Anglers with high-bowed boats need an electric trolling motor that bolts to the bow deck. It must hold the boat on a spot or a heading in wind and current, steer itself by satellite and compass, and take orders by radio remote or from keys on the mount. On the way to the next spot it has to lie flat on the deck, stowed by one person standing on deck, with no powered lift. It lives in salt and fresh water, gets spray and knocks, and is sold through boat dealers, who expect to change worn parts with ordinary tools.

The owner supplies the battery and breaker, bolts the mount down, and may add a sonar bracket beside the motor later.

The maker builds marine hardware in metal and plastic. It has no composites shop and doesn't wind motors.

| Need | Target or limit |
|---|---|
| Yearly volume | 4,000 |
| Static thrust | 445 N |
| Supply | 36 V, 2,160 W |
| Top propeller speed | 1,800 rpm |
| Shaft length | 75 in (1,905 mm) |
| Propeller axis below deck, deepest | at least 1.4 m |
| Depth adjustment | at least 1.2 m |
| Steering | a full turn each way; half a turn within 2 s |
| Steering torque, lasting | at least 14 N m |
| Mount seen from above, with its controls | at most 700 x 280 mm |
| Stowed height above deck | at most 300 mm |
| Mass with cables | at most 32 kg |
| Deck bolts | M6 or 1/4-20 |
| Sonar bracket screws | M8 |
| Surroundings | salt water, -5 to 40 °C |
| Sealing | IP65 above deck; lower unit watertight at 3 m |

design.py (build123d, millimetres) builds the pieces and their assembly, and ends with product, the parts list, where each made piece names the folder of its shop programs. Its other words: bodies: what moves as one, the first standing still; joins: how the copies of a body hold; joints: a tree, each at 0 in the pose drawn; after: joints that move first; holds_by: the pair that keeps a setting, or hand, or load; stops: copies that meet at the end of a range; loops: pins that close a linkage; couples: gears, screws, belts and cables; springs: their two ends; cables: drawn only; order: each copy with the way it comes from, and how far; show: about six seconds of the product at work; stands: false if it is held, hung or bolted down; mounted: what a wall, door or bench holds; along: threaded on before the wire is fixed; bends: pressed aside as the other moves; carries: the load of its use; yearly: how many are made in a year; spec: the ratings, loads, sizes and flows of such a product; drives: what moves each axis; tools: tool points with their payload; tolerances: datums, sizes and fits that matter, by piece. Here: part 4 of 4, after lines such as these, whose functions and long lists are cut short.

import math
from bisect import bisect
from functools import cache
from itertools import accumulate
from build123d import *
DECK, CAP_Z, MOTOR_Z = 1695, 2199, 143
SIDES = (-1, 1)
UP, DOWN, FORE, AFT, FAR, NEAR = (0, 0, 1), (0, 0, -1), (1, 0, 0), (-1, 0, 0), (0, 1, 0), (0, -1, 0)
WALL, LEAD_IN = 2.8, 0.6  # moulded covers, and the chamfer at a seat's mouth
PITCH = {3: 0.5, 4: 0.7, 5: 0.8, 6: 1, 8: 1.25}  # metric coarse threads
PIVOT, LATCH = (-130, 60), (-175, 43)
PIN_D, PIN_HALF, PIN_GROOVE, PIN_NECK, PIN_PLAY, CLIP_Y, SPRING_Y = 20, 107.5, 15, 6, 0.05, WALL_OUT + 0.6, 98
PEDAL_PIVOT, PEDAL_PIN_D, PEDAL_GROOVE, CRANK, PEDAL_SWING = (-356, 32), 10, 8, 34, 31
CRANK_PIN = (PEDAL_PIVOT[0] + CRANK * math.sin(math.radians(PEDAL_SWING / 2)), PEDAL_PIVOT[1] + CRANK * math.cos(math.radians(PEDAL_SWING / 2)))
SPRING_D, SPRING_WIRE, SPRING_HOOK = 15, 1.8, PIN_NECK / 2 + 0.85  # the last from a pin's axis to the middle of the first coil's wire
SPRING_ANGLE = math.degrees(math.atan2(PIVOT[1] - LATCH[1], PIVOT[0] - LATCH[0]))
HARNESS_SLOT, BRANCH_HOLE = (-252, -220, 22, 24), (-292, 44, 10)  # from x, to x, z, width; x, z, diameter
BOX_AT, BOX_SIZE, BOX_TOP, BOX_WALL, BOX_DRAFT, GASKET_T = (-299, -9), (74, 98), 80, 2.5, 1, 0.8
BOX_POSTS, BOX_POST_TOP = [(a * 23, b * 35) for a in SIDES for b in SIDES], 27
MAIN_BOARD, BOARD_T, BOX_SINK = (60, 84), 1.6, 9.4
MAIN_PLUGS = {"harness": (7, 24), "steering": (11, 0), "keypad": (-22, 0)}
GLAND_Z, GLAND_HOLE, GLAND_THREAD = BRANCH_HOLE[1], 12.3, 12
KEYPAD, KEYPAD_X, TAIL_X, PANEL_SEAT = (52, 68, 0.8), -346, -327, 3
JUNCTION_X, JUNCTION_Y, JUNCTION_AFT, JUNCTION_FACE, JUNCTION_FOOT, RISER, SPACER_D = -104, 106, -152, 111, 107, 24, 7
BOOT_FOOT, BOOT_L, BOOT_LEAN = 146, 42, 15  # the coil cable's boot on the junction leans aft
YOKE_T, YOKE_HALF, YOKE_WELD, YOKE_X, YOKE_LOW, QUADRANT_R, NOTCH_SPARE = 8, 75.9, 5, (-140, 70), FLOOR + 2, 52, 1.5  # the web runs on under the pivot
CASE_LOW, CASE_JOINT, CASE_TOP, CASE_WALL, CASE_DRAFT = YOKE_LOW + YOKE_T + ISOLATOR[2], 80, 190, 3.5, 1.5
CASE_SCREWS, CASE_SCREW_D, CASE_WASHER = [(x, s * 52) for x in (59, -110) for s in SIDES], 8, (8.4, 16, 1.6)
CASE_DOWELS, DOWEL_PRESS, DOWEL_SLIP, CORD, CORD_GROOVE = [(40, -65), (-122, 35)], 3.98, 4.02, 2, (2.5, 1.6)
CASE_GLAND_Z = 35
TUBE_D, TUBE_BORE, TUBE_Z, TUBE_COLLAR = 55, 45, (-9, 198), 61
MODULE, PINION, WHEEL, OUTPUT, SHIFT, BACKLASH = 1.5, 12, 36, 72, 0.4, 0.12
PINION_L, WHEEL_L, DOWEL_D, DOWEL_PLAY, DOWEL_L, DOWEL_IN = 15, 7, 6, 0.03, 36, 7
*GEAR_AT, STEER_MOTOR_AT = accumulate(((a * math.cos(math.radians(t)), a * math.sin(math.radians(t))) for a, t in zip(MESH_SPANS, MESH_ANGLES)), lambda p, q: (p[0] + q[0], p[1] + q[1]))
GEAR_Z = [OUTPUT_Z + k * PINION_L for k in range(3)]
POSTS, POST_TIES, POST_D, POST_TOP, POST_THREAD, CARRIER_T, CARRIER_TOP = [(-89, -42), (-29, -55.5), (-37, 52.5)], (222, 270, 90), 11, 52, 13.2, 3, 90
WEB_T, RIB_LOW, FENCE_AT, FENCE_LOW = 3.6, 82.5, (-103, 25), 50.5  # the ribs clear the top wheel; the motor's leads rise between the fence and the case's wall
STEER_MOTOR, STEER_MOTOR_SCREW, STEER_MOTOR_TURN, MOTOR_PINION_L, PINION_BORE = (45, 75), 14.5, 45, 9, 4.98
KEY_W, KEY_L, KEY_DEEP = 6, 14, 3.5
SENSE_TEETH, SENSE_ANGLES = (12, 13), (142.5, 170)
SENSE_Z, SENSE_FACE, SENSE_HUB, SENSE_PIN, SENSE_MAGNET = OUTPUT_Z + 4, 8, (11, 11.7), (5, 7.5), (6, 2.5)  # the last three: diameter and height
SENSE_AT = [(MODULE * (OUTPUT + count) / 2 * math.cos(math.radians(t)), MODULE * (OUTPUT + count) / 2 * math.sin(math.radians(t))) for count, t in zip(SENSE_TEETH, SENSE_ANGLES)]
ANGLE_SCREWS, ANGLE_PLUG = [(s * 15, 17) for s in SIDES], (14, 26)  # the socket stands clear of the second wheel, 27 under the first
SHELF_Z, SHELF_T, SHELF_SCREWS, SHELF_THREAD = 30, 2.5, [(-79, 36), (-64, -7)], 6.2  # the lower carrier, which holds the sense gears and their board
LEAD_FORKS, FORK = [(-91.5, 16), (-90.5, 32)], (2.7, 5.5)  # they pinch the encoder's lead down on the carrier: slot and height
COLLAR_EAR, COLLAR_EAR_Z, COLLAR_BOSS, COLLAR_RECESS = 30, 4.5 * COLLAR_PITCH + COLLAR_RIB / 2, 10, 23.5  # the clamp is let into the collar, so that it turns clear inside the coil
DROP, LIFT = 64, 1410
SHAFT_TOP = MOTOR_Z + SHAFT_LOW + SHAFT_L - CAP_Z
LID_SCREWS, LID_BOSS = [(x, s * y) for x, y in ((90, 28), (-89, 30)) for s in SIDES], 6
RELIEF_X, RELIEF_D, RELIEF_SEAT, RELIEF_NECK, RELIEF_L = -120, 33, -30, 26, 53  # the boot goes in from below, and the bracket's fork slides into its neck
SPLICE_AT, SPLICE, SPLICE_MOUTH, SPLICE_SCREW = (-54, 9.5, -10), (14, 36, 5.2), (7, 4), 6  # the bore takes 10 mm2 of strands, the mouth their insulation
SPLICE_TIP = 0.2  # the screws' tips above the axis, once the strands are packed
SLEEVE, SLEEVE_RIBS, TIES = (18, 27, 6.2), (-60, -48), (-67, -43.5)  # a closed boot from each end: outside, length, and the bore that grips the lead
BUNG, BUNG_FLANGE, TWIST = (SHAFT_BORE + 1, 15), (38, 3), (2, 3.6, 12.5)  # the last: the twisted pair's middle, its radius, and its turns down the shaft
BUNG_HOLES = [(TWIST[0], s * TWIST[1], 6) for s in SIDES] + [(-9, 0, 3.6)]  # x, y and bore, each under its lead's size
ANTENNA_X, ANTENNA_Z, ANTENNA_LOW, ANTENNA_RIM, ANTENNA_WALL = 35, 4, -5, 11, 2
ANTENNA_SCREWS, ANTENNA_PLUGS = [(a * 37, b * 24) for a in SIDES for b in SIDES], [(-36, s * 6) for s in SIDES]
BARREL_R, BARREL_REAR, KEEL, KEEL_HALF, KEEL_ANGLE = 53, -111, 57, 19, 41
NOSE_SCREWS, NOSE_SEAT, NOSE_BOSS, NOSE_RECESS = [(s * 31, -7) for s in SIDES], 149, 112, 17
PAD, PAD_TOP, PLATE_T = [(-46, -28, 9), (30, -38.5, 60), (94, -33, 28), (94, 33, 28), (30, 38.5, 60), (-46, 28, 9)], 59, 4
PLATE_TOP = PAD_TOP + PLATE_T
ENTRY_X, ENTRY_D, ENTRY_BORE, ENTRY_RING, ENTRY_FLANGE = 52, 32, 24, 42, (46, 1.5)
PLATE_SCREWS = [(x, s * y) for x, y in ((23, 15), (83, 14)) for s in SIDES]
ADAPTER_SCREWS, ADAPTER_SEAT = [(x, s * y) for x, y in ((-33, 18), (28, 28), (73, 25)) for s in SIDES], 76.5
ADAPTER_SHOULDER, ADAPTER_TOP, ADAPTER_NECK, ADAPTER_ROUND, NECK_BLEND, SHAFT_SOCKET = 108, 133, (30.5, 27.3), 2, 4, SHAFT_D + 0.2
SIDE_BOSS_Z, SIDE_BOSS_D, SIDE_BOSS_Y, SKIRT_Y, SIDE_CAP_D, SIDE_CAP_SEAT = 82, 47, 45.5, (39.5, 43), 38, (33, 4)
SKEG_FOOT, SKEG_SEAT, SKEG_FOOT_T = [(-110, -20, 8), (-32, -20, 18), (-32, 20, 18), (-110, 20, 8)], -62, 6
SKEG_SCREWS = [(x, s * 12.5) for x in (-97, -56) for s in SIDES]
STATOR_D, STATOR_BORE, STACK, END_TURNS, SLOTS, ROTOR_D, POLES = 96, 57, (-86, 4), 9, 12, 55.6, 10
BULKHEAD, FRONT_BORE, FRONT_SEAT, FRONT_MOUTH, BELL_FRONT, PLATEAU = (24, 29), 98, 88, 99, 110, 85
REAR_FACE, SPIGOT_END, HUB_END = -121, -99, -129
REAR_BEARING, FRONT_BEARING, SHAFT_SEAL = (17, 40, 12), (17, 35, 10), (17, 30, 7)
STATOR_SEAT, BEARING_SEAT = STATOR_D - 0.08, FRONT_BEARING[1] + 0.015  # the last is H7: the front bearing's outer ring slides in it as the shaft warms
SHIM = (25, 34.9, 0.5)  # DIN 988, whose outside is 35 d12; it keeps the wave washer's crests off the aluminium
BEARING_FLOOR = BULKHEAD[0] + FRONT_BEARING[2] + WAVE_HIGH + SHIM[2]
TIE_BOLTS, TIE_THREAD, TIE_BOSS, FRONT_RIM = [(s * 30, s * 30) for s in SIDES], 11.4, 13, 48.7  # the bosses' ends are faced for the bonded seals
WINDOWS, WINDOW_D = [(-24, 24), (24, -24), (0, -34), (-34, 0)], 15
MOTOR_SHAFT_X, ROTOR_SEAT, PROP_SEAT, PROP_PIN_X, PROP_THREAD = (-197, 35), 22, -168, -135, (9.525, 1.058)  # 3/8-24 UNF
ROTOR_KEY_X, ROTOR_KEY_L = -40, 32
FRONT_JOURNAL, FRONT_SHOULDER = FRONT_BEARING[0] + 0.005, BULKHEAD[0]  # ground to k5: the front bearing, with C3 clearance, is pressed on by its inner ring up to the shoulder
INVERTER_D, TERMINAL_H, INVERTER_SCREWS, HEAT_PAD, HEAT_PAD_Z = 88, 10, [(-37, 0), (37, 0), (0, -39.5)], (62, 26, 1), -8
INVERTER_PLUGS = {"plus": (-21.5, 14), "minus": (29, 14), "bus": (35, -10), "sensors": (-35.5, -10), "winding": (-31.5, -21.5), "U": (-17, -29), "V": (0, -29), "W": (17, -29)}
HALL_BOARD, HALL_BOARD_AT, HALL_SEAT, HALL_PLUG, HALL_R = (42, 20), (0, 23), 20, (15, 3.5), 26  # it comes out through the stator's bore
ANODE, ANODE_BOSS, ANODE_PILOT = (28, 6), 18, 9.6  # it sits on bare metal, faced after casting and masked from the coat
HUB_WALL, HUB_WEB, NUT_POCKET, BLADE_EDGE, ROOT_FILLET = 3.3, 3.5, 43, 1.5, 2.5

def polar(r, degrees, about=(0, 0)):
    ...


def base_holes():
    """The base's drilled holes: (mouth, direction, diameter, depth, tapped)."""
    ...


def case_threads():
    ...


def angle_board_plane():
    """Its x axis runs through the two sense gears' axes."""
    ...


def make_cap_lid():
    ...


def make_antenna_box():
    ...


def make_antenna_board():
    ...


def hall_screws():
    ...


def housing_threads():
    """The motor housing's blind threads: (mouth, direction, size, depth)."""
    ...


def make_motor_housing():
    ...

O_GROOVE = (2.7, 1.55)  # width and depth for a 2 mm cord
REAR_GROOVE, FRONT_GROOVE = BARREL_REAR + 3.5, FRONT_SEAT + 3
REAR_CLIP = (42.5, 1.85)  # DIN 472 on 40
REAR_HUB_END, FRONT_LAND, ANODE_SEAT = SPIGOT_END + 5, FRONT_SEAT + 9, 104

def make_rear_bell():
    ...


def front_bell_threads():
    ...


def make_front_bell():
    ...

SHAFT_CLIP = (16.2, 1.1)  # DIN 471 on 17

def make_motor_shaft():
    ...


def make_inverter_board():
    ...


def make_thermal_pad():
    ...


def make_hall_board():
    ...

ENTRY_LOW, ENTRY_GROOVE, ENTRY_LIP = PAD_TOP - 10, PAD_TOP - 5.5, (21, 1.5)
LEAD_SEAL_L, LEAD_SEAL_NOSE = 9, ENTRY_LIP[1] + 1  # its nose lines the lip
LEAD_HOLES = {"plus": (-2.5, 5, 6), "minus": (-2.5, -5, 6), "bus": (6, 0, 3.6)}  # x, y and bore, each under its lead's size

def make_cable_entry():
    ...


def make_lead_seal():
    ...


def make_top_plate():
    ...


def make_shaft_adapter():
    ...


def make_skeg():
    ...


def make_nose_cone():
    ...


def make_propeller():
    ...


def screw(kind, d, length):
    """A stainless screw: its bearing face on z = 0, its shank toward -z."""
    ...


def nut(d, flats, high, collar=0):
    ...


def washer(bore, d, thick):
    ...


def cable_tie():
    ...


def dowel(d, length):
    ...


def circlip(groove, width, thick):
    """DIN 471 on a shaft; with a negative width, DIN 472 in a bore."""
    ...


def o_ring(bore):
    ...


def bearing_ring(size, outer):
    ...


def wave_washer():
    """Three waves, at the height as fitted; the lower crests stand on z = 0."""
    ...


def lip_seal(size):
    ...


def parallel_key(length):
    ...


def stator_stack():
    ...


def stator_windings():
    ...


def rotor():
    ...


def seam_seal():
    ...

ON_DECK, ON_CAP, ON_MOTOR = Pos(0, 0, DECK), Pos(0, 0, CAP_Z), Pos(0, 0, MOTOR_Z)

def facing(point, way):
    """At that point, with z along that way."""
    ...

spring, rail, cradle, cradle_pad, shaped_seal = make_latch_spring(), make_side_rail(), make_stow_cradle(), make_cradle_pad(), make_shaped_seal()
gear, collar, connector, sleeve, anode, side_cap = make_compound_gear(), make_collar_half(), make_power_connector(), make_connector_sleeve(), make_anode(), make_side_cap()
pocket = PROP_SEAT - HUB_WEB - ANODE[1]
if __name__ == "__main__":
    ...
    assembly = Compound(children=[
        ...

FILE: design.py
        *[ON_CAP * Location(Plane((x, 0, SPLICE_AT[2]), x_dir=FAR, z_dir=FORE)) * cable_tie() for x in TIES],  # Cable tie
        ON_CAP * make_cap_lid(),  # Cap lid-1
        ON_CAP * seam_seal(),  # Seam seal-1
        *[ON_CAP * facing((*spot, LID_BOSS - 2.5), DOWN) * screw("tapping", 3.5, 13) for spot in LID_SCREWS],  # Lid screw
        ON_CAP * Pos(ANTENNA_X, 0) * make_antenna_box(),  # Antenna box-1
        ON_CAP * Pos(ANTENNA_X, 0, ANTENNA_Z) * make_antenna_board(),  # Antenna board-1
        *[ON_CAP * facing((ANTENNA_X + x, y, ANTENNA_LOW), DOWN) * screw("tapping", 3.5, 25) for x, y in ANTENNA_SCREWS],  # Antenna box screw
        ON_MOTOR * make_shaft_adapter(),  # Shaft adapter-1
        *[ON_MOTOR * Pos(*spot, ADAPTER_SEAT) * screw("cap", 5, 25) for spot in ADAPTER_SCREWS],  # Adapter screw
        *[ON_MOTOR * facing((0, s * SIDE_BOSS_Y, SIDE_BOSS_Z), (0, s, 0)) * side_cap for s in SIDES],  # Side cap
        ON_MOTOR * make_top_plate(),  # Top plate-1
        *[ON_MOTOR * Pos(0, 0, z - CORD_GROOVE[1] / 2) * shaped_seal for z in (PLATE_TOP, PAD_TOP)],  # Shaped seal
        *[ON_MOTOR * Pos(*spot, PLATE_TOP) * screw("button", 5, 10) for spot in PLATE_SCREWS],  # Top plate screw
        ON_MOTOR * Pos(ENTRY_X, 0) * make_cable_entry(),  # Cable entry-1
        ON_MOTOR * Pos(ENTRY_X, 0, ENTRY_LOW + ENTRY_LIP[1]) * make_lead_seal(),  # Lead seal-1
        ON_MOTOR * Pos(ENTRY_X, 0, ENTRY_GROOVE + O_GROOVE[0] / 2) * o_ring(28.5),  # Entry O-ring-1
        ON_MOTOR * make_motor_housing(),  # Motor housing-1
        ON_MOTOR * stator_stack(),  # Stator-1
        ON_MOTOR * stator_windings(),  # Stator windings-1
        ON_MOTOR * rotor(),  # Rotor-1
        ON_MOTOR * make_motor_shaft(),  # Propeller shaft-1
        ON_MOTOR * Pos(ROTOR_KEY_X, 0, ROTOR_SEAT / 2 - KEY_DEEP) * parallel_key(ROTOR_KEY_L),  # Rotor key-1
        ON_MOTOR * facing((BULKHEAD[0], 0, 0), FORE) * bearing_ring(FRONT_BEARING, True),  # Front bearing outer ring-1
        ON_MOTOR * facing((BULKHEAD[0], 0, 0), FORE) * bearing_ring(FRONT_BEARING, False),  # Front bearing inner ring-1
        ON_MOTOR * facing((BULKHEAD[0] + FRONT_BEARING[2], 0, 0), FORE) * wave_washer(),  # Bearing wave washer-1
        ON_MOTOR * facing((BEARING_FLOOR, 0, 0), AFT) * washer(*SHIM),  # Bearing shim-1
        ON_MOTOR * facing((BARREL_REAR, 0, 0), FORE) * bearing_ring(REAR_BEARING, True),  # Rear bearing outer ring-1
        ON_MOTOR * facing((BARREL_REAR, 0, 0), FORE) * bearing_ring(REAR_BEARING, False),  # Rear bearing inner ring-1
        ON_MOTOR * facing((BARREL_REAR - 0.04, 0, 0), AFT) * circlip(SHAFT_CLIP[0], 2.3, 1),  # Shaft circlip-1
        ON_MOTOR * facing((SPIGOT_END + 0.04, 0, 0), FORE) * circlip(REAR_CLIP[0], -3.9, 1.75),  # Bearing circlip-1
        *[ON_MOTOR * facing((HUB_END + 2 + k * SHAFT_SEAL[2], 0, 0), AFT) * lip_seal(SHAFT_SEAL) for k in (1, 2)],  # Shaft seal
        ON_MOTOR * make_rear_bell(),  # Rear end bell-1
        ON_MOTOR * facing((REAR_GROOVE + O_GROOVE[0] / 2, 0, 0), FORE) * o_ring(92.5),  # Rear O-ring-1
        ON_MOTOR * make_front_bell(),  # Front end bell-1
        ON_MOTOR * facing((FRONT_GROOVE + O_GROOVE[0] / 2, 0, 0), FORE) * o_ring(94.5),  # Front O-ring-1
        *[ON_MOTOR * facing((BELL_FRONT, *spot), FORE) * washer(5.2, 10, 1) for spot in TIE_BOLTS],  # Sealing washer
        *[ON_MOTOR * facing((BELL_FRONT + 1, *spot), FORE) * screw("cap", 5, 220) for spot in TIE_BOLTS],  # Through bolt
        ON_MOTOR * Location(Plane((HALL_SEAT, *HALL_BOARD_AT), x_dir=NEAR, z_dir=AFT)) * make_hall_board(),  # Rotor Hall board-1
        *[ON_MOTOR * facing((HALL_SEAT - BOARD_T, *spot), AFT) * screw("button", 3, 6) for spot in hall_screws()],  # Hall board screw
        ON_MOTOR * Location(Plane((PLATEAU, 0, 0), x_dir=NEAR, z_dir=AFT)) * make_inverter_board(),  # Inverter board-1
        ON_MOTOR * Pos(0, 0, HEAT_PAD_Z) * Location(Plane.YZ.offset(PLATEAU - 0.1)) * make_thermal_pad(),  # Thermal pad-1
        *[ON_MOTOR * facing((PLATEAU - BOARD_T, *spot), AFT) * screw("cap", 3, 8) for spot in INVERTER_SCREWS],  # Inverter screw
        *[ON_MOTOR * facing((x, 0, 0), way) * anode for x, way in ((ANODE_SEAT, FORE), (PROP_SEAT - HUB_WEB, AFT))],  # Anode
        ON_MOTOR * facing((ANODE_SEAT + ANODE[1], 0, 0), FORE) * washer(4.3, 16, 1),  # Anode washer-1
        ON_MOTOR * facing((ANODE_SEAT + ANODE[1] + 1, 0, 0), FORE) * screw("cap", 4, 10),  # Anode screw-1
        ON_MOTOR * make_nose_cone(),  # Nose cone-1
        *[ON_MOTOR * facing((NOSE_SEAT, *spot), FORE) * screw("cap", 5, 50) for spot in NOSE_SCREWS],  # Nose screw
        ON_MOTOR * make_skeg(),  # Skeg-1
        *[ON_MOTOR * facing((*spot, SKEG_SEAT - 2.5), DOWN) * screw("cap", 5, 12) for spot in SKEG_SCREWS],  # Skeg screw
        ON_MOTOR * Pos(PROP_PIN_X, 0, -12.5) * dowel(4, 25),  # Drive pin-1
        ON_MOTOR * make_propeller(),  # Propeller-1
        ON_MOTOR * facing((pocket, 0, 0), AFT) * washer(10, 22, 1.6),  # Propeller washer-1
        ON_MOTOR * facing((pocket - 1.6, 0, 0), AFT) * washer(9.8, 17, 2.4),  # Propeller lock washer-1
        ON_MOTOR * facing((pocket - 4, 0, 0), AFT) * nut(PROP_THREAD[0], 14.29, 8.3),  # Propeller nut-1
    ])


# ---------------------------------------------------------------- product

WHITE, PAINT, BLACK, STEEL, RUBBER = "#e9ebed plastic", "#e4e7e9 paint", "#1c1d1f plastic", "stainless steel", "black rubber"
NYLON, ACETAL, CAST, DIE_CAST, INOX = "PA6-GF30", "acetal (POM)", "aluminium A356", "aluminium A380", "stainless steel 316"
STOP_SCREW, LEVEL_SCREW = "Stow stop screw, thread lock", "Level screw, thread lock"

COPIES = {"Shroud screw": 6, "Side rail": 2, "Stow cradle": 2, "Rail screw": 8, "Cradle pad": 2, STOP_SCREW: 2, "Stow stop washer": 2, LEVEL_SCREW: 2, "Case washer": 4, "Isolating washer": 8, "Tube liner": 2, "Shaft lock pin": 2, "Lower carrier screw": 2,
          "Box insert": 4, "Box screw": 4, "Main board screw": 4, "Panel screw": 4, "Harness spacer": 3, "Harness screw": 3, "Pivot bush": 2, "Case dowel": 2, "Case screw": 4, "Tube seal": 2,
          "Tube bearing outer ring": 2, "Tube bearing inner ring": 2, "Tube circlip": 2, "Encoder magnet": 2, "Carrier screw": 3, "Encoder board screw": 2, "Gear dowel": 3, "Gear bush": 6, "Steering motor screw": 2, "Depth collar half": 2, "Collar nut": 2,
          "Neck bolt": 2, "Neck washer": 4, "Neck nut": 2, "Bracket screw": 4, "Power connector": 2, "Connector screw": 4, "Connector sleeve": 4, "Cable tie": 2, "Lid screw": 4, "Antenna box screw": 4, "Adapter screw": 6, "Side cap": 2, "Shaped seal": 2, "Top plate screw": 4,
          "Shaft seal": 2, "Sealing washer": 2, "Through bolt": 2, "Hall board screw": 2, "Inverter screw": 3, "Nose screw": 2, "Skeg screw": 4}


def every(*names):
    """All copies of those pieces; a name that ends in a number is one copy."""
    return [copy for name in names for copy in ([name] if name[-1].isdigit() else [f"{name}-{k + 1}" for k in range(COPIES.get(name, 1))])]


def some(name, *numbers):
    return [f"{name}-{k}" for k in numbers]


def made(folder, material, finish, **more):
    return {"folder": folder, "material": material, "finish": finish, **more}


def bought(name, material=INOX, finish=STEEL, **more):
    return {"bought": name, "material": material, "finish": finish, **more}


def thread(male, d, start, end, pitch=None):
    return {"male": male, "d": d, "pitch": pitch or PITCH[d], "from": list(start), "to": list(end)}


def bores(holes):
    return [thread(False, d, mouth, [m + w * depth for m, w in zip(mouth, way)]) for mouth, way, d, depth in holes]


def put(names, way=None, travel=40, **more):
    copies = [names] if str(names).startswith("@") else every(names) if isinstance(names, str) else every(*names)
    return {"put": copies, **({"from": list(way), "travel": travel} if way else {}), **more}


def aside(name, steps, way, travel):
    """A group that is built on the bench, and then put in."""
    return [{"group": name, "steps": steps}, put("@" + name, way, travel)]


def on_deck(x, y, z):
    return [x, y, DECK + z]


def hinge(name, on, moves, at, axis, **more):
    return {"name": name, "type": "hinge", "on": on, "moves": moves, "at": list(at), "axis": list(axis), **more}


def cable(d, finish, *runs):
    """Each run: a body, the height of its origin, and points with the way that the cable runs there."""
    return {"d": d, "finish": finish, "through": [[body, [x, y, height + z], list(way)] for body, height, *points in runs for (x, y, z), way in points]}


COIL = [(204, 62, -7), (224, 69, -7), (244, 69, -7), (265, 66, -6), (290, 63, -4), (316, 60, -1), (338, 58, 0)]  # height, radius and middle at each pass of the aft side


def coil_points():
    points = []
    for quarter in range(1, 4 * len(COIL) - 4):
        k, share = divmod(quarter / 4, 1)
        z, r, middle = (a + (b - a) * share for a, b in zip(COIL[int(k)], COIL[int(k) + 1]))
        turn = 180 - 90 * quarter
        points.append(((*polar(r, turn, (middle, 0)), z - 4), (*polar(1, turn - 90), 0.05)))
    return points


def at_inverter(plug, above=0):
    u, v = INVERTER_PLUGS[plug]
    return PLATEAU - BOARD_T - above, -u, v


def at_main_board(plug):
    return BOX_AT[0] + MAIN_PLUGS[plug][0], BOX_AT[1] + MAIN_PLUGS[plug][1], BOX_POST_TOP + BOARD_T


def at_antenna(plug):
    return ANTENNA_X + ANTENNA_PLUGS[plug][0], ANTENNA_PLUGS[plug][1], ANTENNA_Z + BOARD_T


def through_seal(lead):
    x, y, _ = LEAD_HOLES[lead]
    return [((ENTRY_X + x, y, z), DOWN) for z in (ENTRY_LOW + ENTRY_LIP[1] + LEAD_SEAL_L, ENTRY_LOW + ENTRY_LIP[1] - LEAD_SEAL_NOSE)]


def twisted(s):
    """A power lead crosses its fellow above the bung, and is twisted with it down the shaft, so that their fields cancel at the compass."""
    middle, r, turns = TWIST
    top, low = SHAFT_TOP + WALL + BUNG_FLANGE[1], SHAFT_TOP + WALL - BUNG[1]
    quarter = (low + CAP_Z - MOTOR_Z - ADAPTER_TOP) / (4 * turns)
    points = [((middle - s * r, 0, top + 24), (0.15, 0, -1))] + [((middle, -s * r, z), DOWN) for z in (top, low)]
    return points + [((*polar(r, turn := 90 * (k - s), (middle, 0)), low - k * quarter), (*polar(math.pi / 2 * r / quarter, turn + 90), -1)) for k in range(1, round(4 * turns) + 1)]


def slack(r, x0, x1, start, end, about=(0, 0)):
    """A service loop behind the inverter: from x0 to x1 as it winds from one angle to the other."""
    count, way = math.ceil(abs(end - start) / 60), math.copysign(90, end - start)
    turns = [start + (end - start) * k / count for k in range(count + 1)]
    return [((x0 + (x1 - x0) * k / count, *polar(r, turn, about)), ((x1 - x0) / (r * math.radians(abs(end - start))), *polar(1, turn + way))) for k, turn in enumerate(turns)]


def through_window(window, start=STACK[1] + END_TURNS):
    return [((x, *WINDOWS[window]), FORE) for x in (start, BULKHEAD[0] + 2)]


def power_lead(s, pole, finish):
    x, y, z = SPLICE_AT[0], s * SPLICE_AT[1], SPLICE_AT[2]
    loop = slack(20, 53 - 3.5 * s, 61 - 3.5 * s, 90 - 90 * s, 90 - 360 * s, (-15 * s, 0))
    return [cable(6.5, finish, ("shaft", CAP_Z, ((RELIEF_X, s * 4, RELIEF_SEAT + 10), (0.8, 0, 1)), ((x - SLEEVE[1] - 4, y, z), FORE), ((x - SPLICE[1] / 2 + SPLICE_MOUTH[1], y, z), FORE))),
            cable(6.5, finish, ("shaft", CAP_Z, ((x + SPLICE[1] / 2 - SPLICE_MOUTH[1], y, z), FORE), ((x + SLEEVE[1], y, z), FORE), *twisted(s)),
                  ("shaft", MOTOR_Z, ((2, s * 5, 99), DOWN), ((27, s * 5, 75), FORE), *through_seal(pole), *loop, (at_inverter(pole, TERMINAL_H), (1, s * 0.9, 0))))]


MOTOR = "frameless brushless motor 96 x 90, 36 V, 10 N m, 1800 rpm, with winding thermistor"
SERVO = "brushed DC motor 45 x 75, 36 V 60 W, 3200 rpm, 0.18 N m, with suppression capacitors"
BEARING = "ball bearing 6811-2RS, 55 x 72 x 9, 8.4 kN"
RATIO = OUTPUT / PINION * (WHEEL / PINION) ** 3
GEARS, SENSE_GEARS = ["third gear", "second gear", "first gear"], ["Small sense gear", "Large sense gear"]

product = {
    "name": "Bow-mount electric trolling motor with a steering servo",
    "yearly": 4000,
    "stands": False,
    "mounted": ["Base-1"],  # on six deck bolts, which the owner fits
    "pieces": {
        "Base": made("base", "aluminium 6061-T6", "#8f9397 paint", threads=bores(hole[:4] for hole in base_holes() if hole[4])),
        "Near shroud": made("near_shroud", "ASA", WHITE),
        "Far shroud": made("far_shroud", "ASA", WHITE),
        "Side rail": made("side_rail", NYLON, BLACK),
        "Stow cradle": made("stow_cradle", NYLON, BLACK),
        "Cradle pad": made("cradle_pad", "rubber EPDM", RUBBER),
        "Electronics box": made("electronics_box", "ASA", BLACK),
        "Box gasket": made("box_gasket", "rubber EPDM", RUBBER),
        "Display panel": made("display_panel", "ASA", WHITE),
        "Main board": made("main_board", "FR4", "green"),  # all five boards get a conformal coat after test
        "Harness retainer": made("harness_retainer", "aluminium 5052-H32", "black anodised aluminium"),
        "Slot grommet": made("slot_grommet", "rubber EPDM", RUBBER),
        "Round grommet": made("round_grommet", "rubber EPDM", RUBBER),
        "Pedal": made("pedal", NYLON, WHITE),
        "Pedal pin": made("pedal_pin", INOX, STEEL),
        "Crank pin": made("crank_pin", INOX, STEEL),
        "Cross pin": made("cross_pin", INOX, STEEL),
        "Latch bar": made("latch_bar", INOX, STEEL),
        "Latch link": made("latch_link", INOX, STEEL),
        "Latch spring": made("latch_spring", "stainless steel 304", STEEL),
        "Yoke": made("yoke", "stainless steel 2205 (duplex)", STEEL, threads=bores(((*spot, YOKE_LOW), UP, CASE_SCREW_D, YOKE_T) for spot in CASE_SCREWS)),
        "Lower steering housing": made("lower_housing", DIE_CAST, PAINT, threads=bores(case_threads())),
        "Upper steering housing": made("upper_housing", DIE_CAST, PAINT),
        "Steering tube": made("steering_tube", "aluminium 6061-T6", "black anodised aluminium"),
        "Tube liner": made("tube_liner", ACETAL, BLACK),
        "Output gear": made("output_gear", "sintered steel", "steel"),
        "Small sense gear": made("small_sense_gear", ACETAL, WHITE),
        "Large sense gear": made("large_sense_gear", ACETAL, BLACK),
        "Gear dowel": made("gear_dowel", "bearing steel 100Cr6", "ground steel"),
        "Compound gear": made("compound_gear", "sintered steel", "steel"),
        "Motor pinion": made("motor_pinion", "brass C360", "brass"),
        "Lower gear carrier": made("lower_carrier", NYLON, BLACK),
        "Upper gear carrier": made("upper_carrier", DIE_CAST, "aluminium"),
        "Steering encoder board": made("angle_board", "FR4", "green"),
        # The shaft comes from a pultruder, cut, drilled and UV-coated. Full thrust at full drop bends it with 116 MPa, a fifth of its strength
        "Shaft": bought("pultruded glass-epoxy tube 44 x 30 x 1905 with a 6.4 keyway, continuous fibres, 40 GPa, 600 MPa in bending, white", "fibreglass (pultruded glass-epoxy)", WHITE, grams=2950),
        "Depth collar half": made("collar_half", NYLON, BLACK),
        "Wedge": made("wedge", "rubber EPDM", RUBBER),
        "Cap base": made("cap_base", "ASA", WHITE),
        "Cap lid": made("cap_lid", "ASA", WHITE),
        "Square plug": made("square_plug", "rubber EPDM", RUBBER),
        "Shaft bung": made("shaft_bung", "rubber EPDM", RUBBER),
        "Cable bracket": made("cable_bracket", INOX, STEEL),
        "Power connector": made("power_connector", "brass C360", "tin", threads=bores(((s * SPLICE_SCREW, 0, SPLICE[0] / 2), DOWN, 5, SPLICE[0] / 2 - SPLICE_TIP) for s in SIDES)),
        "Connector sleeve": made("connector_sleeve", "rubber EPDM", RUBBER),
        "Antenna box": made("antenna_box", "ASA", BLACK),
        "Antenna board": made("antenna_board", "FR4", "green"),
        "Shaft adapter": made("shaft_adapter", CAST, PAINT),
        "Side cap": made("side_cap", "rubber EPDM", RUBBER),
        "Top plate": made("top_plate", NYLON, "#b9bcbf plastic"),
        "Shaped seal": made("shaped_seal", "silicone", "#4a4f9c rubber"),
        "Cable entry": made("cable_entry", INOX, STEEL),
        "Lead seal": made("lead_seal", "rubber EPDM", RUBBER),
        "Motor housing": made("motor_housing", CAST, PAINT, threads=bores(housing_threads())),
        "Rear end bell": made("rear_bell", CAST, PAINT, threads=bores(((SPIGOT_END, *spot), AFT, 5, TIE_THREAD) for spot in TIE_BOLTS)),
        "Front end bell": made("front_bell", CAST, PAINT, threads=bores(front_bell_threads())),
        "Propeller shaft": made("motor_shaft", INOX, STEEL, threads=[thread(True, PROP_THREAD[0], (MOTOR_SHAFT_X[0], 0, 0), (PROP_SEAT - 2.5, 0, 0), PROP_THREAD[1])]),
        "Rotor Hall board": made("hall_board", "FR4", "green"),
        "Inverter board": made("inverter_board", "FR4", "green"),
        "Thermal pad": made("thermal_pad", "silicone", "#8fa3b8 rubber"),
        "Anode": made("anode", "zinc", "zinc"),
        "Nose cone": made("nose_cone", "ASA", WHITE),
        "Skeg": made("skeg", CAST, PAINT),
        "Propeller": made("propeller", NYLON, BLACK),
        **{name: bought(size) for name, size in {  # screws into metal go in with medium thread lock, all but the anode's, which goes in dry
            "Shroud screw": "ISO4762 M5x10", "Rail screw": "ISO4762 M4x10", "Box screw": "ISO10642 M4x12", "Main board screw": "TAPPING 2.9x9.5", "Panel screw": "TAPPING 3.5x13", "Harness screw": "ISO4762 M4x35",
            "Pedal clip": "DIN6799 8", "Case dowel": "ISO2338 4x12", "Case screw": "ISO4762 M8x80", "Case washer": "ISO7089 M8", "Carrier screw": "ISO4762 M5x50", "Lower carrier screw": "ISO4762 M3x8", "Shaft lock pin": "ISO2338 4x12", "Encoder board screw": "TAPPING 2.2x6.5",
            STOP_SCREW: "ISO4762 M6x8", "Stow stop washer": "ISO7089 M6", LEVEL_SCREW: "ISO4026 M8x8",
            "Steering motor screw": "ISO7380 M4x8", "Collar screw": "ISO4762 M5x25", "Collar nut": "ISO4032 M5", "Neck bolt": "ISO4762 M4x20", "Neck washer": "ISO7089 M4", "Neck nut": "ISO10511 M4",
            "Bracket screw": "TAPPING 3.5x9.5", "Connector screw": "ISO4026 M5x6", "Lid screw": "TAPPING 3.5x13", "Antenna box screw": "TAPPING 3.5x25", "Adapter screw": "ISO4762 M5x25", "Top plate screw": "ISO7380 M5x10",
            "Hall board screw": "ISO7380 M3x6", "Inverter screw": "ISO4762 M3x8", "Anode screw": "ISO4762 M4x10", "Nose screw": "ISO4762 M5x50", "Skeg screw": "ISO4762 M5x12", "Drive pin": "ISO2338 4x25"}.items()},
        "Cross pin clip": bought("E-clip DIN 6799 15, for shafts of 16 to 24", "stainless spring steel", grams=3.3, flexible=True),
        "Box insert": bought("INSERT M4x8", "brass", "brass"),
        "Cable gland": bought("cable gland M12 x 1.5, long thread, for cables of 3 to 6.5", "PA6", BLACK, grams=4, threads=[thread(True, 12, (0, 0, 0), (0, 0, -GLAND_THREAD), 1.5)]),
        "Gland seal": bought("flat sealing ring for an M12 cable gland, 12 x 16 x 1", "rubber NBR", RUBBER, grams=0.1),
        "Gland nut": bought("ISO4035 M12x1.5", "PA6", BLACK),
        "Encoder magnet": bought("disc magnet 6 x 2.5, magnetised across its diameter", "neodymium", "nickel", grams=0.5),
        "Entry O-ring": bought("ORING 28.5x2", "rubber NBR", RUBBER),
        "Rear O-ring": bought("ORING 92.5x2", "rubber NBR", RUBBER),
        "Front O-ring": bought("ORING 94.5x2", "rubber NBR", RUBBER),
        "Case O-ring": bought("O-ring 175 x 2, nitrile, laid in its groove", "rubber NBR", RUBBER, grams=2),
        "Cable tie": bought("nylon tie 2.5 x 140", "PA6", BLACK, grams=0.4, flexible=True),
        "Seam seal": bought("self-adhesive strip of closed-cell EPDM foam, 1.5 x 2, 680 long", "foam", RUBBER, grams=0.4),
        "Through bolt": bought("motor through bolt M5 x 220, socket head", grams=36, threads=[thread(True, 5, (0, 0, -195), (0, 0, -220))]),
        "Keypad": bought("membrane keypad, three keys and status lamps, self-adhesive", "polyester", "#3a3d41 plastic", grams=6),
        "Stow label": bought("self-adhesive label 44 x 22 x 0.3, printed: to stow, switch off and turn the blades in line with the shaft", "polyester", "#f0c02c plastic", grams=0.4),
        "Harness junction": bought("battery and coil cable harness 60 A, moulded-on junction with a sealed holder for the branch's fuse", "polyurethane rubber", RUBBER, grams=178),
        "Branch fuse": bought("mini blade fuse 7.5 A 58 V, ISO 8820-3", "PA6", "#7a4a26 plastic", grams=0.6),
        "Fuse cap": bought("rubber cap for a mini blade fuse holder", "rubber EPDM", RUBBER, grams=2.5),
        "Harness spacer": bought("round spacer 4.3 x 7 x 26", grams=4.9),
        "Coil cable boot": bought("coil cable 60 A, moulded-on strain relief", "polyurethane rubber", RUBBER, grams=55),
        "Pivot bush": bought("flanged plain bush 20 x 23 x 11.5, flange 30, bronze-backed PTFE", "bronze", "bronze", grams=13),
        "Gear bush": bought("sintered bronze bush 6 x 10 x 10, ISO 2795", "sintered bronze SINT-A50, oil-soaked", "bronze", grams=3.3),
        "Isolating washer": bought("insulating washer M8, 8.4 x 16 x 0.5, glass-epoxy G10", "glass-epoxy laminate", "#b9c29a plastic", grams=0.14),
        # Every lip seal opens toward the water, which presses its lip on
        "Tube seal": bought("rotary shaft seal 55 x 68 x 8, type A, nbr, stainless spring", "rubber", RUBBER, grams=22),
        "Shaft seal": bought("rotary shaft seal 17 x 30 x 7, type A, nbr, stainless spring", "rubber", RUBBER, grams=7.4),
        "Tube bearing outer ring": bought(BEARING, "bearing steel", "ground steel", grams=52),
        "Tube bearing inner ring": bought(BEARING, "bearing steel", "ground steel", grams=31),
        **{f"{end} bearing {ring} ring": bought(size, "bearing steel", "ground steel") for end, size in (("Front", "BEARING 6003"), ("Rear", "BEARING 6203")) for ring in ("outer", "inner")},
        "Bearing wave washer": bought("wave spring washer for bearing 6202, 34.6 x 29 x 0.4, 60 N", "spring steel", "bright steel", grams=0.9, flexible=True),  # the 6003 has the same outside
        "Bearing shim": bought("shim ring 25 x 35 x 0.5, steel, DIN 988", "steel strip, cold rolled", "steel", grams=1.85),
        "Tube circlip": bought("spring clip for a 55 shaft, DIN 471 pattern", "spring steel", "blackened steel", grams=12, flexible=True),
        "Shaft circlip": bought("retaining ring for a 17 shaft, DIN 471", "spring steel", "blackened steel", grams=0.8, flexible=True),
        "Bearing circlip": bought("retaining ring for a 40 bore, DIN 472", "spring steel", "blackened steel", grams=5, flexible=True),
        "Gear key": bought("parallel key DIN6885 A 6 x 6 x 14, steel C45", "steel C45", "steel", grams=3.6),
        "Rotor key": bought("parallel key DIN6885 A 6 x 6 x 32, steel C45", "steel C45", "steel", grams=8.7),
        "Steering motor": bought(SERVO, "steel", "zinc steel", grams=470, threads=bores(((*polar(s * STEER_MOTOR_SCREW, STEER_MOTOR_TURN), 0), UP, 4, 6) for s in SIDES)),
        "Steering motor shaft": bought(SERVO, "steel", "steel", grams=13),
        "Depth lever": bought("eccentric cam clamping lever 56, M5x25 stainless stud, with thrust plate, 1.5 kN", "pa6, glass-filled", BLACK, grams=14, threads=[thread(True, 5, (0, 0, 0), (0, 0, -25))]),
        "Stator": bought(MOTOR, "laminated silicon steel", "steel", grams=2250),
        "Stator windings": bought(MOTOR, "copper, varnished", "copper", grams=950),
        "Rotor": bought(MOTOR, "steel with neodymium magnets", "nickel", grams=1480),
        "Sealing washer": bought("bonded seal M5, 5.2 x 10 x 1, stainless and nbr", grams=0.4),
        "Anode washer": bought("large washer 4.3 x 16 x 1", grams=1.5),
        "Propeller washer": bought("flat washer 3/8 in, 10 x 22 x 1.6", grams=3.8),
        "Propeller lock washer": bought("spring lock washer 3/8 in", grams=2.8),
        "Propeller nut": bought("hexagon nut 3/8-24 UNF, 9/16 in across flats", grams=7, threads=[thread(False, PROP_THREAD[0], (0, 0, 0), (0, 0, 8.3), PROP_THREAD[1])]),
    },
    "bodies": {
        "mount": every("Base"),
        "pedal": every("Pedal"),
        "latch bar": every("Latch link", "Crank pin", "Latch bar") + some("Cross pin clip", 3, 4),
        "steering unit": every("Yoke", "Pivot bush", "Lower steering housing", "Upper steering housing", "Case O-ring", "Case dowel", "Isolating washer", "Case washer", "Case screw", "Tube seal", "Tube bearing outer ring", "Lower gear carrier", "Upper gear carrier",
                               "Carrier screw", "Lower carrier screw", "Steering encoder board", "Encoder board screw", "Gear dowel", "Steering motor", "Steering motor screw", "Cable gland-3", "Gland seal-3", "Gland nut-3"),
        **{name: some("Compound gear", k) + some("Gear bush", 2 * k - 1, 2 * k) for k, name in enumerate(GEARS, 1)},
        "pinion": every("Steering motor shaft", "Motor pinion"),
        **{name.lower(): every(name, f"Encoder magnet-{k}") for k, name in enumerate(SENSE_GEARS, 1)},
        "steering tube": every("Steering tube", "Tube liner", "Tube bearing inner ring", "Tube circlip", "Gear key", "Output gear"),
        "shaft": every("Shaft", "Shaft lock pin", "Wedge", "Cap base", "Neck bolt", "Neck washer", "Neck nut", "Square plug", "Shaft bung", "Seam seal", "Coil cable boot", "Cable bracket", "Bracket screw", "Power connector", "Connector screw", "Connector sleeve", "Cable tie", "Cap lid",
                       "Lid screw", "Antenna box", "Antenna board", "Antenna box screw", "Shaft adapter", "Adapter screw", "Side cap", "Top plate", "Shaped seal", "Top plate screw", "Cable entry", "Lead seal", "Entry O-ring", "Motor housing",
                       "Stator", "Stator windings", "Front bearing outer ring", "Bearing wave washer", "Bearing shim", "Rear bearing outer ring", "Bearing circlip", "Shaft seal", "Rear end bell", "Rear O-ring", "Front end bell", "Front O-ring", "Sealing washer",
                       "Through bolt", "Rotor Hall board", "Hall board screw", "Inverter board", "Thermal pad", "Inverter screw", "Anode-1", "Anode washer", "Anode screw", "Nose cone", "Nose screw", "Skeg", "Skeg screw"),
        "depth collar": every("Depth collar half", "Depth lever", "Collar screw", "Collar nut"),
        "propeller": every("Propeller shaft", "Rotor", "Rotor key", "Front bearing inner ring", "Rear bearing inner ring", "Shaft circlip", "Drive pin", "Propeller", "Anode-2", "Propeller washer", "Propeller lock washer", "Propeller nut"),
    },
    # The inserts are heat-set, the stator goes into a warmed housing, and keypad, label and thermal pad come self-adhesive
    # Seals, flanged bushes and the seats of the tube's and the rear bearing's inner rings are drawn at their nominal sizes; the first two are sold oversize, and the seats are k5
    # The shaft's epoxy also seals its groove and the lock pins inside the adapter; the pins go in before it cures, and clock the thrust line to the groove
    "joins": [[copy, other, how] for names, other, how in [
        (["Box insert"], "Electronics box-1", "press"), (["Keypad", "Stow label"], "Display panel-1", "glue"), (["Slot grommet", "Round grommet"], "Base-1", "press"), (["Pivot bush"], "Yoke-1", "press"),
        (["Tube seal-1", "Tube bearing outer ring-1", "Case dowel", "Gear dowel"], "Lower steering housing-1", "press"), (["Tube seal-2", "Tube bearing outer ring-2"], "Upper steering housing-1", "press"),
        (["Tube bearing inner ring"], "Steering tube-1", "press"), (["Tube liner"], "Steering tube-1", "snap"), (["Motor pinion"], "Steering motor shaft-1", "press"),
        *[([f"Encoder magnet-{k}"], f"{name}-1", "press") for k, name in enumerate(SENSE_GEARS, 1)], *[([f"Cradle pad-{k}"], f"Stow cradle-{k}", "press") for k in (1, 2)], (["Branch fuse", "Fuse cap"], "Harness junction-1", "press"),
        *[(some("Gear bush", 2 * k - 1, 2 * k), f"Compound gear-{k}", "press") for k in (1, 2, 3)],
        (["Shaft"], "Shaft adapter-1", "glue"), (["Side cap", "Shaft lock pin"], "Shaft adapter-1", "press"), (["Wedge"], "Shaft-1", "press"), (["Cap base"], "Wedge-1", "clamp"),
        (["Square plug", "Coil cable boot"], "Cap base-1", "press"), (["Shaft bung"], "Shaft-1", "press"), (["Seam seal"], "Cap lid-1", "glue"),
        (["Cable tie-1"], "Connector sleeve-1", "tie"), (["Cable tie-2"], "Connector sleeve-3", "tie"), (["Thermal pad"], "Front end bell-1", "glue"),
        (["Connector sleeve"], "Cap base-1", "clamp"),  # pushed into the notches of two ribs, which are narrower and pinch the rubber
        (["Lead seal"], "Cable entry-1", "press"), *[(some("Connector sleeve", k, k + 2), f"Power connector-{k}", "press") for k in (1, 2)],
        (["Stator"], "Motor housing-1", "press"), (["Rear bearing outer ring", "Shaft seal"], "Rear end bell-1", "press"),
        (["Rotor", "Front bearing inner ring", "Rear bearing inner ring"], "Propeller shaft-1", "press")] for copy in every(*names)],
    "joints": [
        hinge("pedal", "mount", "pedal", on_deck(PEDAL_PIVOT[0], 0, PEDAL_PIVOT[1]), NEAR, range=[0, PEDAL_SWING]),
        hinge("latch", "pedal", "latch bar", on_deck(CRANK_PIN[0], 0, CRANK_PIN[1]), NEAR, range=[-PEDAL_SWING - 1, 0]),
        hinge("stow", "mount", "steering unit", on_deck(PIVOT[0], 0, PIVOT[1]), NEAR, range=[0, 90], after={"pedal": PEDAL_SWING}, holds_by=["Latch bar-1", "Yoke-1"]),
        hinge("steer", "steering unit", "steering tube", on_deck(0, 0, CASE_JOINT), UP, range=[-360, 360]),
        *[hinge(name, "steering unit", name, on_deck(*spot, z + PINION_L), UP) for name, spot, z in zip(GEARS, GEAR_AT, GEAR_Z)],
        hinge("pinion", "steering unit", "pinion", on_deck(*STEER_MOTOR_AT, CARRIER_TOP), UP),
        *[hinge(name.lower(), "steering unit", name.lower(), on_deck(*spot, SENSE_Z + SENSE_FACE / 2), UP) for name, spot in zip(SENSE_GEARS, SENSE_AT)],
        {"name": "depth", "type": "slide", "on": "steering tube", "moves": "shaft", "at": on_deck(0, 0, CASE_JOINT), "axis": list(UP), "range": [-DROP, LIFT], "after": {"collar": DROP}, "holds_by": ["Depth collar half-1", "Shaft-1"]},
        # The collar can be set anywhere on the shaft. Slid up to the tube and tightened, it locks the stowed motor on its cradles
        {"name": "collar", "type": "slide", "on": "shaft", "moves": "depth collar", "at": on_deck(0, 0, TUBE_Z[1] + COLLAR_EAR_Z), "axis": list(UP), "range": [-LIFT, DROP], "after": {"depth": LIFT}, "holds_by": ["Depth collar half-1", "Shaft-1"]},
        hinge("propeller", "shaft", "propeller", (SPIGOT_END, 0, MOTOR_Z), AFT),
    ],
    "loops": [{"between": ["mount", "latch bar"], "type": "slot", "at": on_deck(LATCH[0], 0, LATCH[1]), "axis": list(NEAR), "along": list(AFT)}],
    "stops": [{"joint": "pedal", "at": 0, "between": ["Latch bar-1", "Base-1"]}, {"joint": "pedal", "at": PEDAL_SWING, "between": ["Latch bar-1", "Base-1"]},
              {"joint": "stow", "at": 0, "between": ["Yoke-1", f"{LEVEL_SCREW}-1"]}, {"joint": "stow", "at": 90, "between": ["Yoke-1", f"{STOP_SCREW}-1"]},
              {"joint": "depth", "at": -DROP, "between": ["Depth collar half-1", "Steering tube-1"]}, {"joint": "depth", "at": LIFT, "between": ["Shaft adapter-1", "Steering tube-1"]},
              {"joint": "collar", "at": -LIFT, "between": ["Depth collar half-1", "Steering tube-1"]}, {"joint": "collar", "at": DROP, "between": ["Depth collar half-1", "Wedge-1"]}],
    "couples": [{"follows": follows, "drive": drive, "ratio": -count / PINION, "between": [small, large]} for follows, drive, count, small, large in zip(
        GEARS + ["pinion"], ["steer"] + GEARS, (OUTPUT, WHEEL, WHEEL, WHEEL), some("Compound gear", 1, 2, 3) + ["Motor pinion-1"], ["Output gear-1"] + some("Compound gear", 1, 2, 3))]
    + [{"follows": name.lower(), "drive": "steer", "ratio": -OUTPUT / count, "between": [f"{name}-1", "Output gear-1"]} for name, count in zip(SENSE_GEARS, SENSE_TEETH)],
    "bends": [[pad, "Motor housing-1"] for pad in every("Cradle pad")],
    "springs": [{"copy": f"Latch spring-{k + 1}", **{end: [body, on_deck(x, s * SPRING_Y, z)] for end, body, (x, z) in (
        ("from", "latch bar", polar(SPRING_HOOK, SPRING_ANGLE, LATCH)), ("to", "mount", polar(-SPRING_HOOK, SPRING_ANGLE, PIVOT)))}} for k, s in enumerate(SIDES)],
    "drives": [{"joint": "steer", "by": ["Steering motor-1", "Steering motor shaft-1"], "rated": 16, "peak": 30, "speed": round(3200 * 6 / RATIO)},
               {"joint": "propeller", "by": ["Stator-1", "Rotor-1"], "rated": 10, "peak": 14, "speed": 1800 * 6}],
    "tools": [{"on": "Propeller-1", "at": [PROP_SEAT, 0, MOTOR_Z], "payload_kg": 0}],  # it works by thrust and lifts nothing
    "carries": [{"on": ["Propeller shaft-1"], "newtons": 445, "way": list(FORE)}],
    # Rails. Battery, 20 to 45 V, 60 A behind the owner's breaker: battery cable, junction, coil cable, connectors in the cap, shaft leads, inverter.
    # The same rail, fused at 7.5 A in the junction, where the thin lead begins: the main board with its steering bridge (4 A peak) and its converters to 12 V and 5 V.
    # Inverter and main board each block a reversed battery with MOSFETs, which also let braking current back to it.
    # 5 V from the main board: by the coil cable's data cores the antenna board, and through 3.3 V its controller and the steering encoder. The inverter makes its own 12 V and 3.3 V.
    # The keypad's first key switches the 5 V on and off. Both 12 V converters follow it, the inverter's by the third core of the shaft's data lead.
    # Propeller motor: inverter, three phase leads. Rotor Hall board and winding thermistor: inverter, a lead each. Steering motor and encoder: main board, steering cable.
    # Every lead to the inverter has a service loop: it is wired with the front bell turned over ahead of the barrel, and the loops coil up as the bell goes in.
    # Keypad: main board, flat tail. The three controllers share one CAN bus. There is no brake, fan or stop button; the antenna board's tilt sensor stops the propeller on stowing.
    # Power and phase leads end in ring lugs screwed to the inverter's terminals, the others in keyed plugs; lugs and plugs aren't drawn
    "cables": [
        cable(17, RUBBER, ("mount", DECK, ((-417, 56, -55), (0.1, 0, 1)), ((-362, 56, 17), FORE), ((-288, 56, 18), FORE), ((-236, 81.5, 22), (1, 0.75, 0)), ((-186, 98, 21), FORE), ((JUNCTION_AFT, 98, 20), FORE))),
        cable(19, RUBBER, ("mount", DECK, ((JUNCTION_X - BOOT_L * math.sin(math.radians(BOOT_LEAN)), JUNCTION_Y, BOOT_FOOT + BOOT_L * math.cos(math.radians(BOOT_LEAN))), (-0.4, 0, 1)), ((-150, 70, 221), (-0.2, -1, 0)), ((-120, 30, 207), (1, 0, -0.15))), ("steering unit", DECK, *coil_points()),
              ("shaft", CAP_Z, ((-62, -42, -157), (-1, 0.4, 0.1)), ((-127, -4, -105), (0, 0.1, 1)), ((RELIEF_X - 2, 0, RELIEF_SEAT - RELIEF_L), (0.2, 0, 1)))),
        cable(6, RUBBER, ("mount", DECK, ((JUNCTION_AFT, 89, 10), AFT), ((-205, 90.5, 9.3), AFT), ((-280, 90.5, 9.3), AFT), ((-304, 105, 20), (-0.3, 0.6, 1)), ((-296, 107, 40), (0.45, -0.7, 0.7)), ((BRANCH_HOLE[0], 89, GLAND_Z), NEAR), ((BRANCH_HOLE[0], 34, GLAND_Z), NEAR), (at_main_board("harness"), DOWN))),
        cable(6, RUBBER, ("mount", DECK, (at_main_board("steering"), UP), ((-270, BOX_AT[1], GLAND_Z), FORE), ((-238, BOX_AT[1], GLAND_Z), FORE), ((-212, -36, 27), (0.4, -1, -0.5)), ((-187, -56, 14), FORE), ((-164, -30, 22), (0.3, 1, 0.3))),
              ("steering unit", DECK, ((-135, 0, CASE_GLAND_Z), FORE), ((-100, 0, CASE_GLAND_Z), FORE))),
        cable(3, RUBBER, ("steering unit", DECK, ((-100, 0, CASE_GLAND_Z), FORE), *[((*spot, SHELF_Z + SHELF_T + 1.6), FAR) for spot in LEAD_FORKS], ((-90, 43, 44), (0.1, 0.25, 1)), ((-82, 47, 62), (1, 0.2, 0)),
                          (angle_board_plane().from_local_coords((*ANGLE_PLUG, BOARD_T)), DOWN))),
        *[cable(2, colour, ("steering unit", DECK, ((-100, 0, CASE_GLAND_Z), FORE), ((-96, 7 + s, 40 - s), (0, 1, 0.4)), *[((FENCE_AT[0], FENCE_AT[1] + 1.3 * s, z), UP) for z in (FENCE_LOW, CARRIER_TOP + 4)], ((-86, -5 + 9 * s, 150), (0.3, 0, 1)),
                                  ((STEER_MOTOR_AT[0] - 12, STEER_MOTOR_AT[1] + 9 * s, CARRIER_TOP + STEER_MOTOR[1] + 3), FORE))) for s, colour in zip(SIDES, ("red plastic", BLACK))],
        cable(1, "#c9a13b plastic", ("mount", DECK, ((TAIL_X, BOX_AT[1], 101), DOWN), ((TAIL_X + 14, BOX_AT[1], 73), FORE), ((TAIL_X + 50, BOX_AT[1], 64), DOWN), ((TAIL_X + 14, BOX_AT[1], 55), AFT),
                                     ((TAIL_X - 4, BOX_AT[1], 40), DOWN), (at_main_board("keypad"), (1, 0, -0.3)))),  # folded, so that the panel can lie beside the open box
        *power_lead(1, "plus", "red plastic"), *power_lead(-1, "minus", BLACK),
        cable(4, RUBBER, ("shaft", CAP_Z, ((RELIEF_X - 6, 0, RELIEF_SEAT + 10), UP), ((-90, -3, 14), (1, 0, 0.2)), ((-16, -5, 20), FORE), (at_antenna(0), DOWN))),
        cable(4, RUBBER, ("shaft", CAP_Z, (at_antenna(1), UP), ((-14, 4, 19), AFT), ((-27, 1, 5), DOWN), ((-17, 0, -28), (0.4, 0, -1)), *[((*BUNG_HOLES[2][:2], z), DOWN) for z in (SHAFT_TOP + 6, -900)]),
              ("shaft", MOTOR_Z, ((-9, 0, 99), DOWN), ((18, 0, 68), FORE), ((44, 0, 74), FORE), *through_seal("bus"), *slack(15, 62, 68, 180, 500, (-8, -4)), (at_inverter("bus"), FORE))),
        *[cable(5, colour, ("shaft", MOTOR_Z, *through_window(window), *slack(r, 42, 43, start, end), (at_inverter(phase, TERMINAL_H), (1, -0.5, 0))))
          for phase, window, r, start, end, colour in (("W", 3, 36, 150, -50, "yellow plastic"), ("V", 2, 30.5, 240, -20, "green plastic"), ("U", 1, 25, 275, 5, "blue plastic"))],
        cable(3, RUBBER, ("shaft", MOTOR_Z, ((HALL_SEAT + 1.5, -HALL_PLUG[0], HALL_BOARD_AT[1] + HALL_PLUG[1]), NEAR), ((BULKHEAD[1], *WINDOWS[0]), FORE), *slack(25, 36, 36, 105, -310), (at_inverter("sensors"), FORE))),
        cable(2, WHITE, ("shaft", MOTOR_Z, *through_window(0), *slack(28, 34, 34, 105, -325), (at_inverter("winding"), FORE))),
    ],
    "order": [
        put("Base"), put(LEVEL_SCREW, DOWN, 15), *[put(f"{name}-{k}", way, 15) for k, way in ((1, FAR), (2, NEAR)) for name in ("Stow stop washer", STOP_SCREW)],
        *aside("pedal", [put("Pedal"), put("Latch link", FORE, 60), put("Crank pin", NEAR, 170)], UP, 100),
        put("Pedal pin", NEAR, 190), put(some("Pedal clip", 1, 2), UP, 20),

        *aside("box", [put("Electronics box"), put("Box insert", DOWN, 15), put("Main board", UP, 70), put("Main board screw", UP, 70), put("Gland seal-1", FAR, 15), put("Cable gland-1", FAR, 15), put("Gland nut-1", NEAR, 10), put("Gland seal-2", FORE, 15), put("Cable gland-2", FORE, 15), put("Gland nut-2", AFT, 10)], UP, 100),
        put("Box screw", DOWN, 20),
        *aside("steering unit", [
            put("Lower steering housing"), put("Tube seal-1", UP, 100), put("Gland seal-3", AFT, 15), put("Cable gland-3", AFT, 15), put("Gland nut-3", FORE, 10),
            put("Gear dowel", UP, 70), put("Lower gear carrier", UP, 80), put("Lower carrier screw", UP, 60),
            # The lower bearing goes on the bare tube, pressed by its inner ring; a sleeve over the tube then presses its outer ring into the casting, before the output gear covers it
            *aside("tube", [put("Steering tube"), put(["Tube bearing outer ring-1", "Tube bearing inner ring-1"], DOWN, 40), put("Tube liner-1", DOWN, 30), put("Tube liner-2", UP, 30)], UP, 120),
            put("Gear key", AFT, 10), put("Output gear", UP, 190), put("Tube circlip-1", UP, 170), put("Tube circlip-2", UP, 50),
            *[step for k, name in enumerate(SENSE_GEARS, 1) for step in aside(name.lower(), [put(name), put(f"Encoder magnet-{k}", UP, 10)], UP, 70)],
            put("Steering encoder board", UP, 60), put("Encoder board screw", UP, 60),
            *[step for k, name in enumerate(GEARS, 1) for step in aside(name, [put(f"Compound gear-{k}"), put(f"Gear bush-{2 * k - 1}", DOWN, 15), put(f"Gear bush-{2 * k}", UP, 15)], UP, 170)],
            *aside("upper carrier", [put("Upper gear carrier"), put(["Steering motor", "Steering motor shaft"], UP), put("Steering motor screw", DOWN, 60), put("Motor pinion", DOWN, 50)], UP, 160),
            put("Carrier screw", UP, 90), put("Case dowel", UP, 20), put("Case O-ring", UP, 130),
            *aside("upper housing", [put("Upper steering housing"), put("Tube seal-2", DOWN, 120), put(["Tube bearing outer ring-2", "Tube bearing inner ring-2"], DOWN, 120)], UP, 130),
            *aside("yoke", [put("Yoke"), put("Pivot bush-1", NEAR, 15), put("Pivot bush-2", FAR, 15), put(some("Isolating washer", 1, 2, 3, 4), UP, 110)], DOWN, 130),
            put(some("Isolating washer", 5, 6, 7, 8), UP, 120), put("Case washer", UP, 120), put("Case screw", UP, 120)], UP, 130),
        put("Cross pin", NEAR, 225), put("Latch bar", NEAR, 225), put(some("Cross pin clip", 1, 2, 3, 4), DOWN, 24), put(some("Latch spring", 1, 2), (math.sin(math.radians(SPRING_ANGLE)), 0, -math.cos(math.radians(SPRING_ANGLE))), 18),
        put(["Slot grommet", "Round grommet"], FAR, 15), put("Harness junction", FAR), put("Harness spacer", FAR), put("Harness retainer", FAR), put("Harness screw", FAR, 50), put("Branch fuse", FAR, 20), put("Fuse cap", FAR, 20),
        # Harness and steering cable pass their glands, get their plugs and are plugged in, the keypad's tail likewise, and only then is the box shut
        put("Box gasket", UP), *aside("panel", [put("Display panel"), put("Keypad", UP), put("Stow label", UP)], UP, 40), put("Panel screw", UP, 40),
        put(["Side rail", "Stow cradle"], UP, 80), put("Rail screw", UP, 60), put("Cradle pad", UP, 25),
        put("Near shroud", NEAR, 50), put("Far shroud", FAR, 50), put(some("Shroud screw", 1, 2, 3), NEAR, 50), put(some("Shroud screw", 4, 5, 6), FAR, 50),
        # The motor housing stands nose down until the rotor is in, and shim and wave washer lie in the greased seat
        *aside("lower unit", [
            put("Motor housing"), put("Bearing shim", AFT, 160), put("Bearing wave washer", AFT, 160), put("Rotor Hall board", AFT, 150), put("Hall board screw", AFT, 150), put(["Stator", "Stator windings"], AFT, 140),
            *aside("rotor", [put("Propeller shaft"), put(["Rear bearing outer ring", "Rear bearing inner ring"], AFT, 110), put("Shaft circlip", AFT, 100),
                             *aside("rear bell", [put("Rear end bell"), put("Shaft seal-1", FORE, 50), put("Shaft seal-2", FORE, 50), put("Rear O-ring", FORE, 20)], AFT, 120),
                             put("Bearing circlip", FORE, 150), put("Rotor key", UP, 10), put("Rotor", FORE, 130), put(["Front bearing outer ring", "Front bearing inner ring"], FORE, 20)], AFT, 160),
            *aside("entry", [put("Cable entry"), put("Lead seal", UP, 20), put("Entry O-ring", DOWN, 15)], UP, 20),
            put("Shaped seal-2", UP, 20), put("Top plate", UP, 20), put("Top plate screw", UP, 20), put("Shaped seal-1", UP, 20),
            *aside("front bell", [put("Front end bell"), put("Front O-ring", AFT, 20), put("Thermal pad", AFT, 20), put("Inverter board", AFT, 20), put("Inverter screw", AFT, 20)], FORE, 60),
            put("Sealing washer", FORE), put("Through bolt", FORE, 250), put("Anode-1", FORE), put("Anode washer", FORE), put("Anode screw", FORE), put("Nose cone", FORE), put("Nose screw", FORE, 110),
            put("Skeg", DOWN, 20), put("Skeg screw", DOWN, 30),
            *aside("shaft", [put("Shaft adapter"), put("Shaft", UP, 60), put("Shaft lock pin-1", NEAR, 30), put("Shaft lock pin-2", FAR, 30), put("Side cap-1", NEAR, 15), put("Side cap-2", FAR, 15)], UP, 40), put("Adapter screw", UP, 90)], DOWN, 480),
        put("Depth collar half-1", FORE), put("Depth collar half-2", AFT), put("Collar nut-1", AFT, 30), put("Collar nut-2", FORE, 30), put("Collar screw", FORE, 50), put("Depth lever", AFT, 50),
        put("Wedge", UP, 80), put("Cap base", UP, 60), put(some("Neck washer", 1, 2), AFT), put(some("Neck washer", 3, 4), FORE), put("Neck bolt", FORE, 50), put("Neck nut", AFT),
        put("Square plug", UP, 60), put("Shaft bung", UP, 80), put("Coil cable boot", DOWN, 45), put("Cable bracket", path=[[33, 0, 0], [0, 0, 50]]), put("Bracket screw", UP, 50),
        *[step for k in (1, 2) for step in aside(f"splice {k}", [put(f"Power connector-{k}"), put(some("Connector screw", 2 * k - 1, 2 * k), UP, 10), put(f"Connector sleeve-{k}", AFT, 25), put(f"Connector sleeve-{k + 2}", FORE, 25)], UP, 40)],
        put("Cable tie", in_place="tied"),
        *aside("lid", [put("Cap lid"), put("Seam seal", DOWN, 20), put("Antenna board", DOWN), put("Antenna box", DOWN), put("Antenna box screw", DOWN)], UP, 40), put("Lid screw", DOWN, 80),
        put("Drive pin", UP, 70), put("Propeller", AFT, 90), put("Anode-2", AFT), put("Propeller washer", AFT), put("Propeller lock washer", AFT), put("Propeller nut", AFT),
    ],
    "show": [{"move": {"propeller": 1080, "steer": 180}, "seconds": 1.6, "steady": True}, {"move": {"propeller": 2160, "steer": -180}, "seconds": 2, "steady": True}, {"move": {"propeller": 2880, "steer": 0}, "seconds": 1},
             {"move": {"depth": 1150}, "seconds": 1.2}, {"move": {"pedal": PEDAL_SWING}, "seconds": 0.3}, {"move": {"stow": 90}, "seconds": 1.2}, {"move": {"pedal": 0, "steer": 90}, "seconds": 0.5}, {"move": {"depth": LIFT}, "seconds": 0.5},
             {"move": {"collar": -LIFT}, "seconds": 0.7}],
    # The front bearing's seats: 17 k5 on the shaft, 35 H7 in the housing
    "tolerances": {"Propeller shaft": {"features": [{"at": [FRONT_SHOULDER + FRONT_BEARING[2] / 2, 0, FRONT_JOURNAL / 2], "size": "js5", "ra": 0.4}]},
                   "Motor housing": {"features": [{"at": [BULKHEAD[0] + FRONT_BEARING[2] / 2, 0, BEARING_SEAT / 2], "size": [-0.015, 0.01], "ra": 0.8}]}},
    "spec": {"grams": 28700, "volts": 36, "watts": 2160, "ip": 65, "use": "boat, outdoor, salt water", "celsius": [-5, 40], "rpm": 1800, "depth_m": 3, "size": [None, None, 2245]},
}
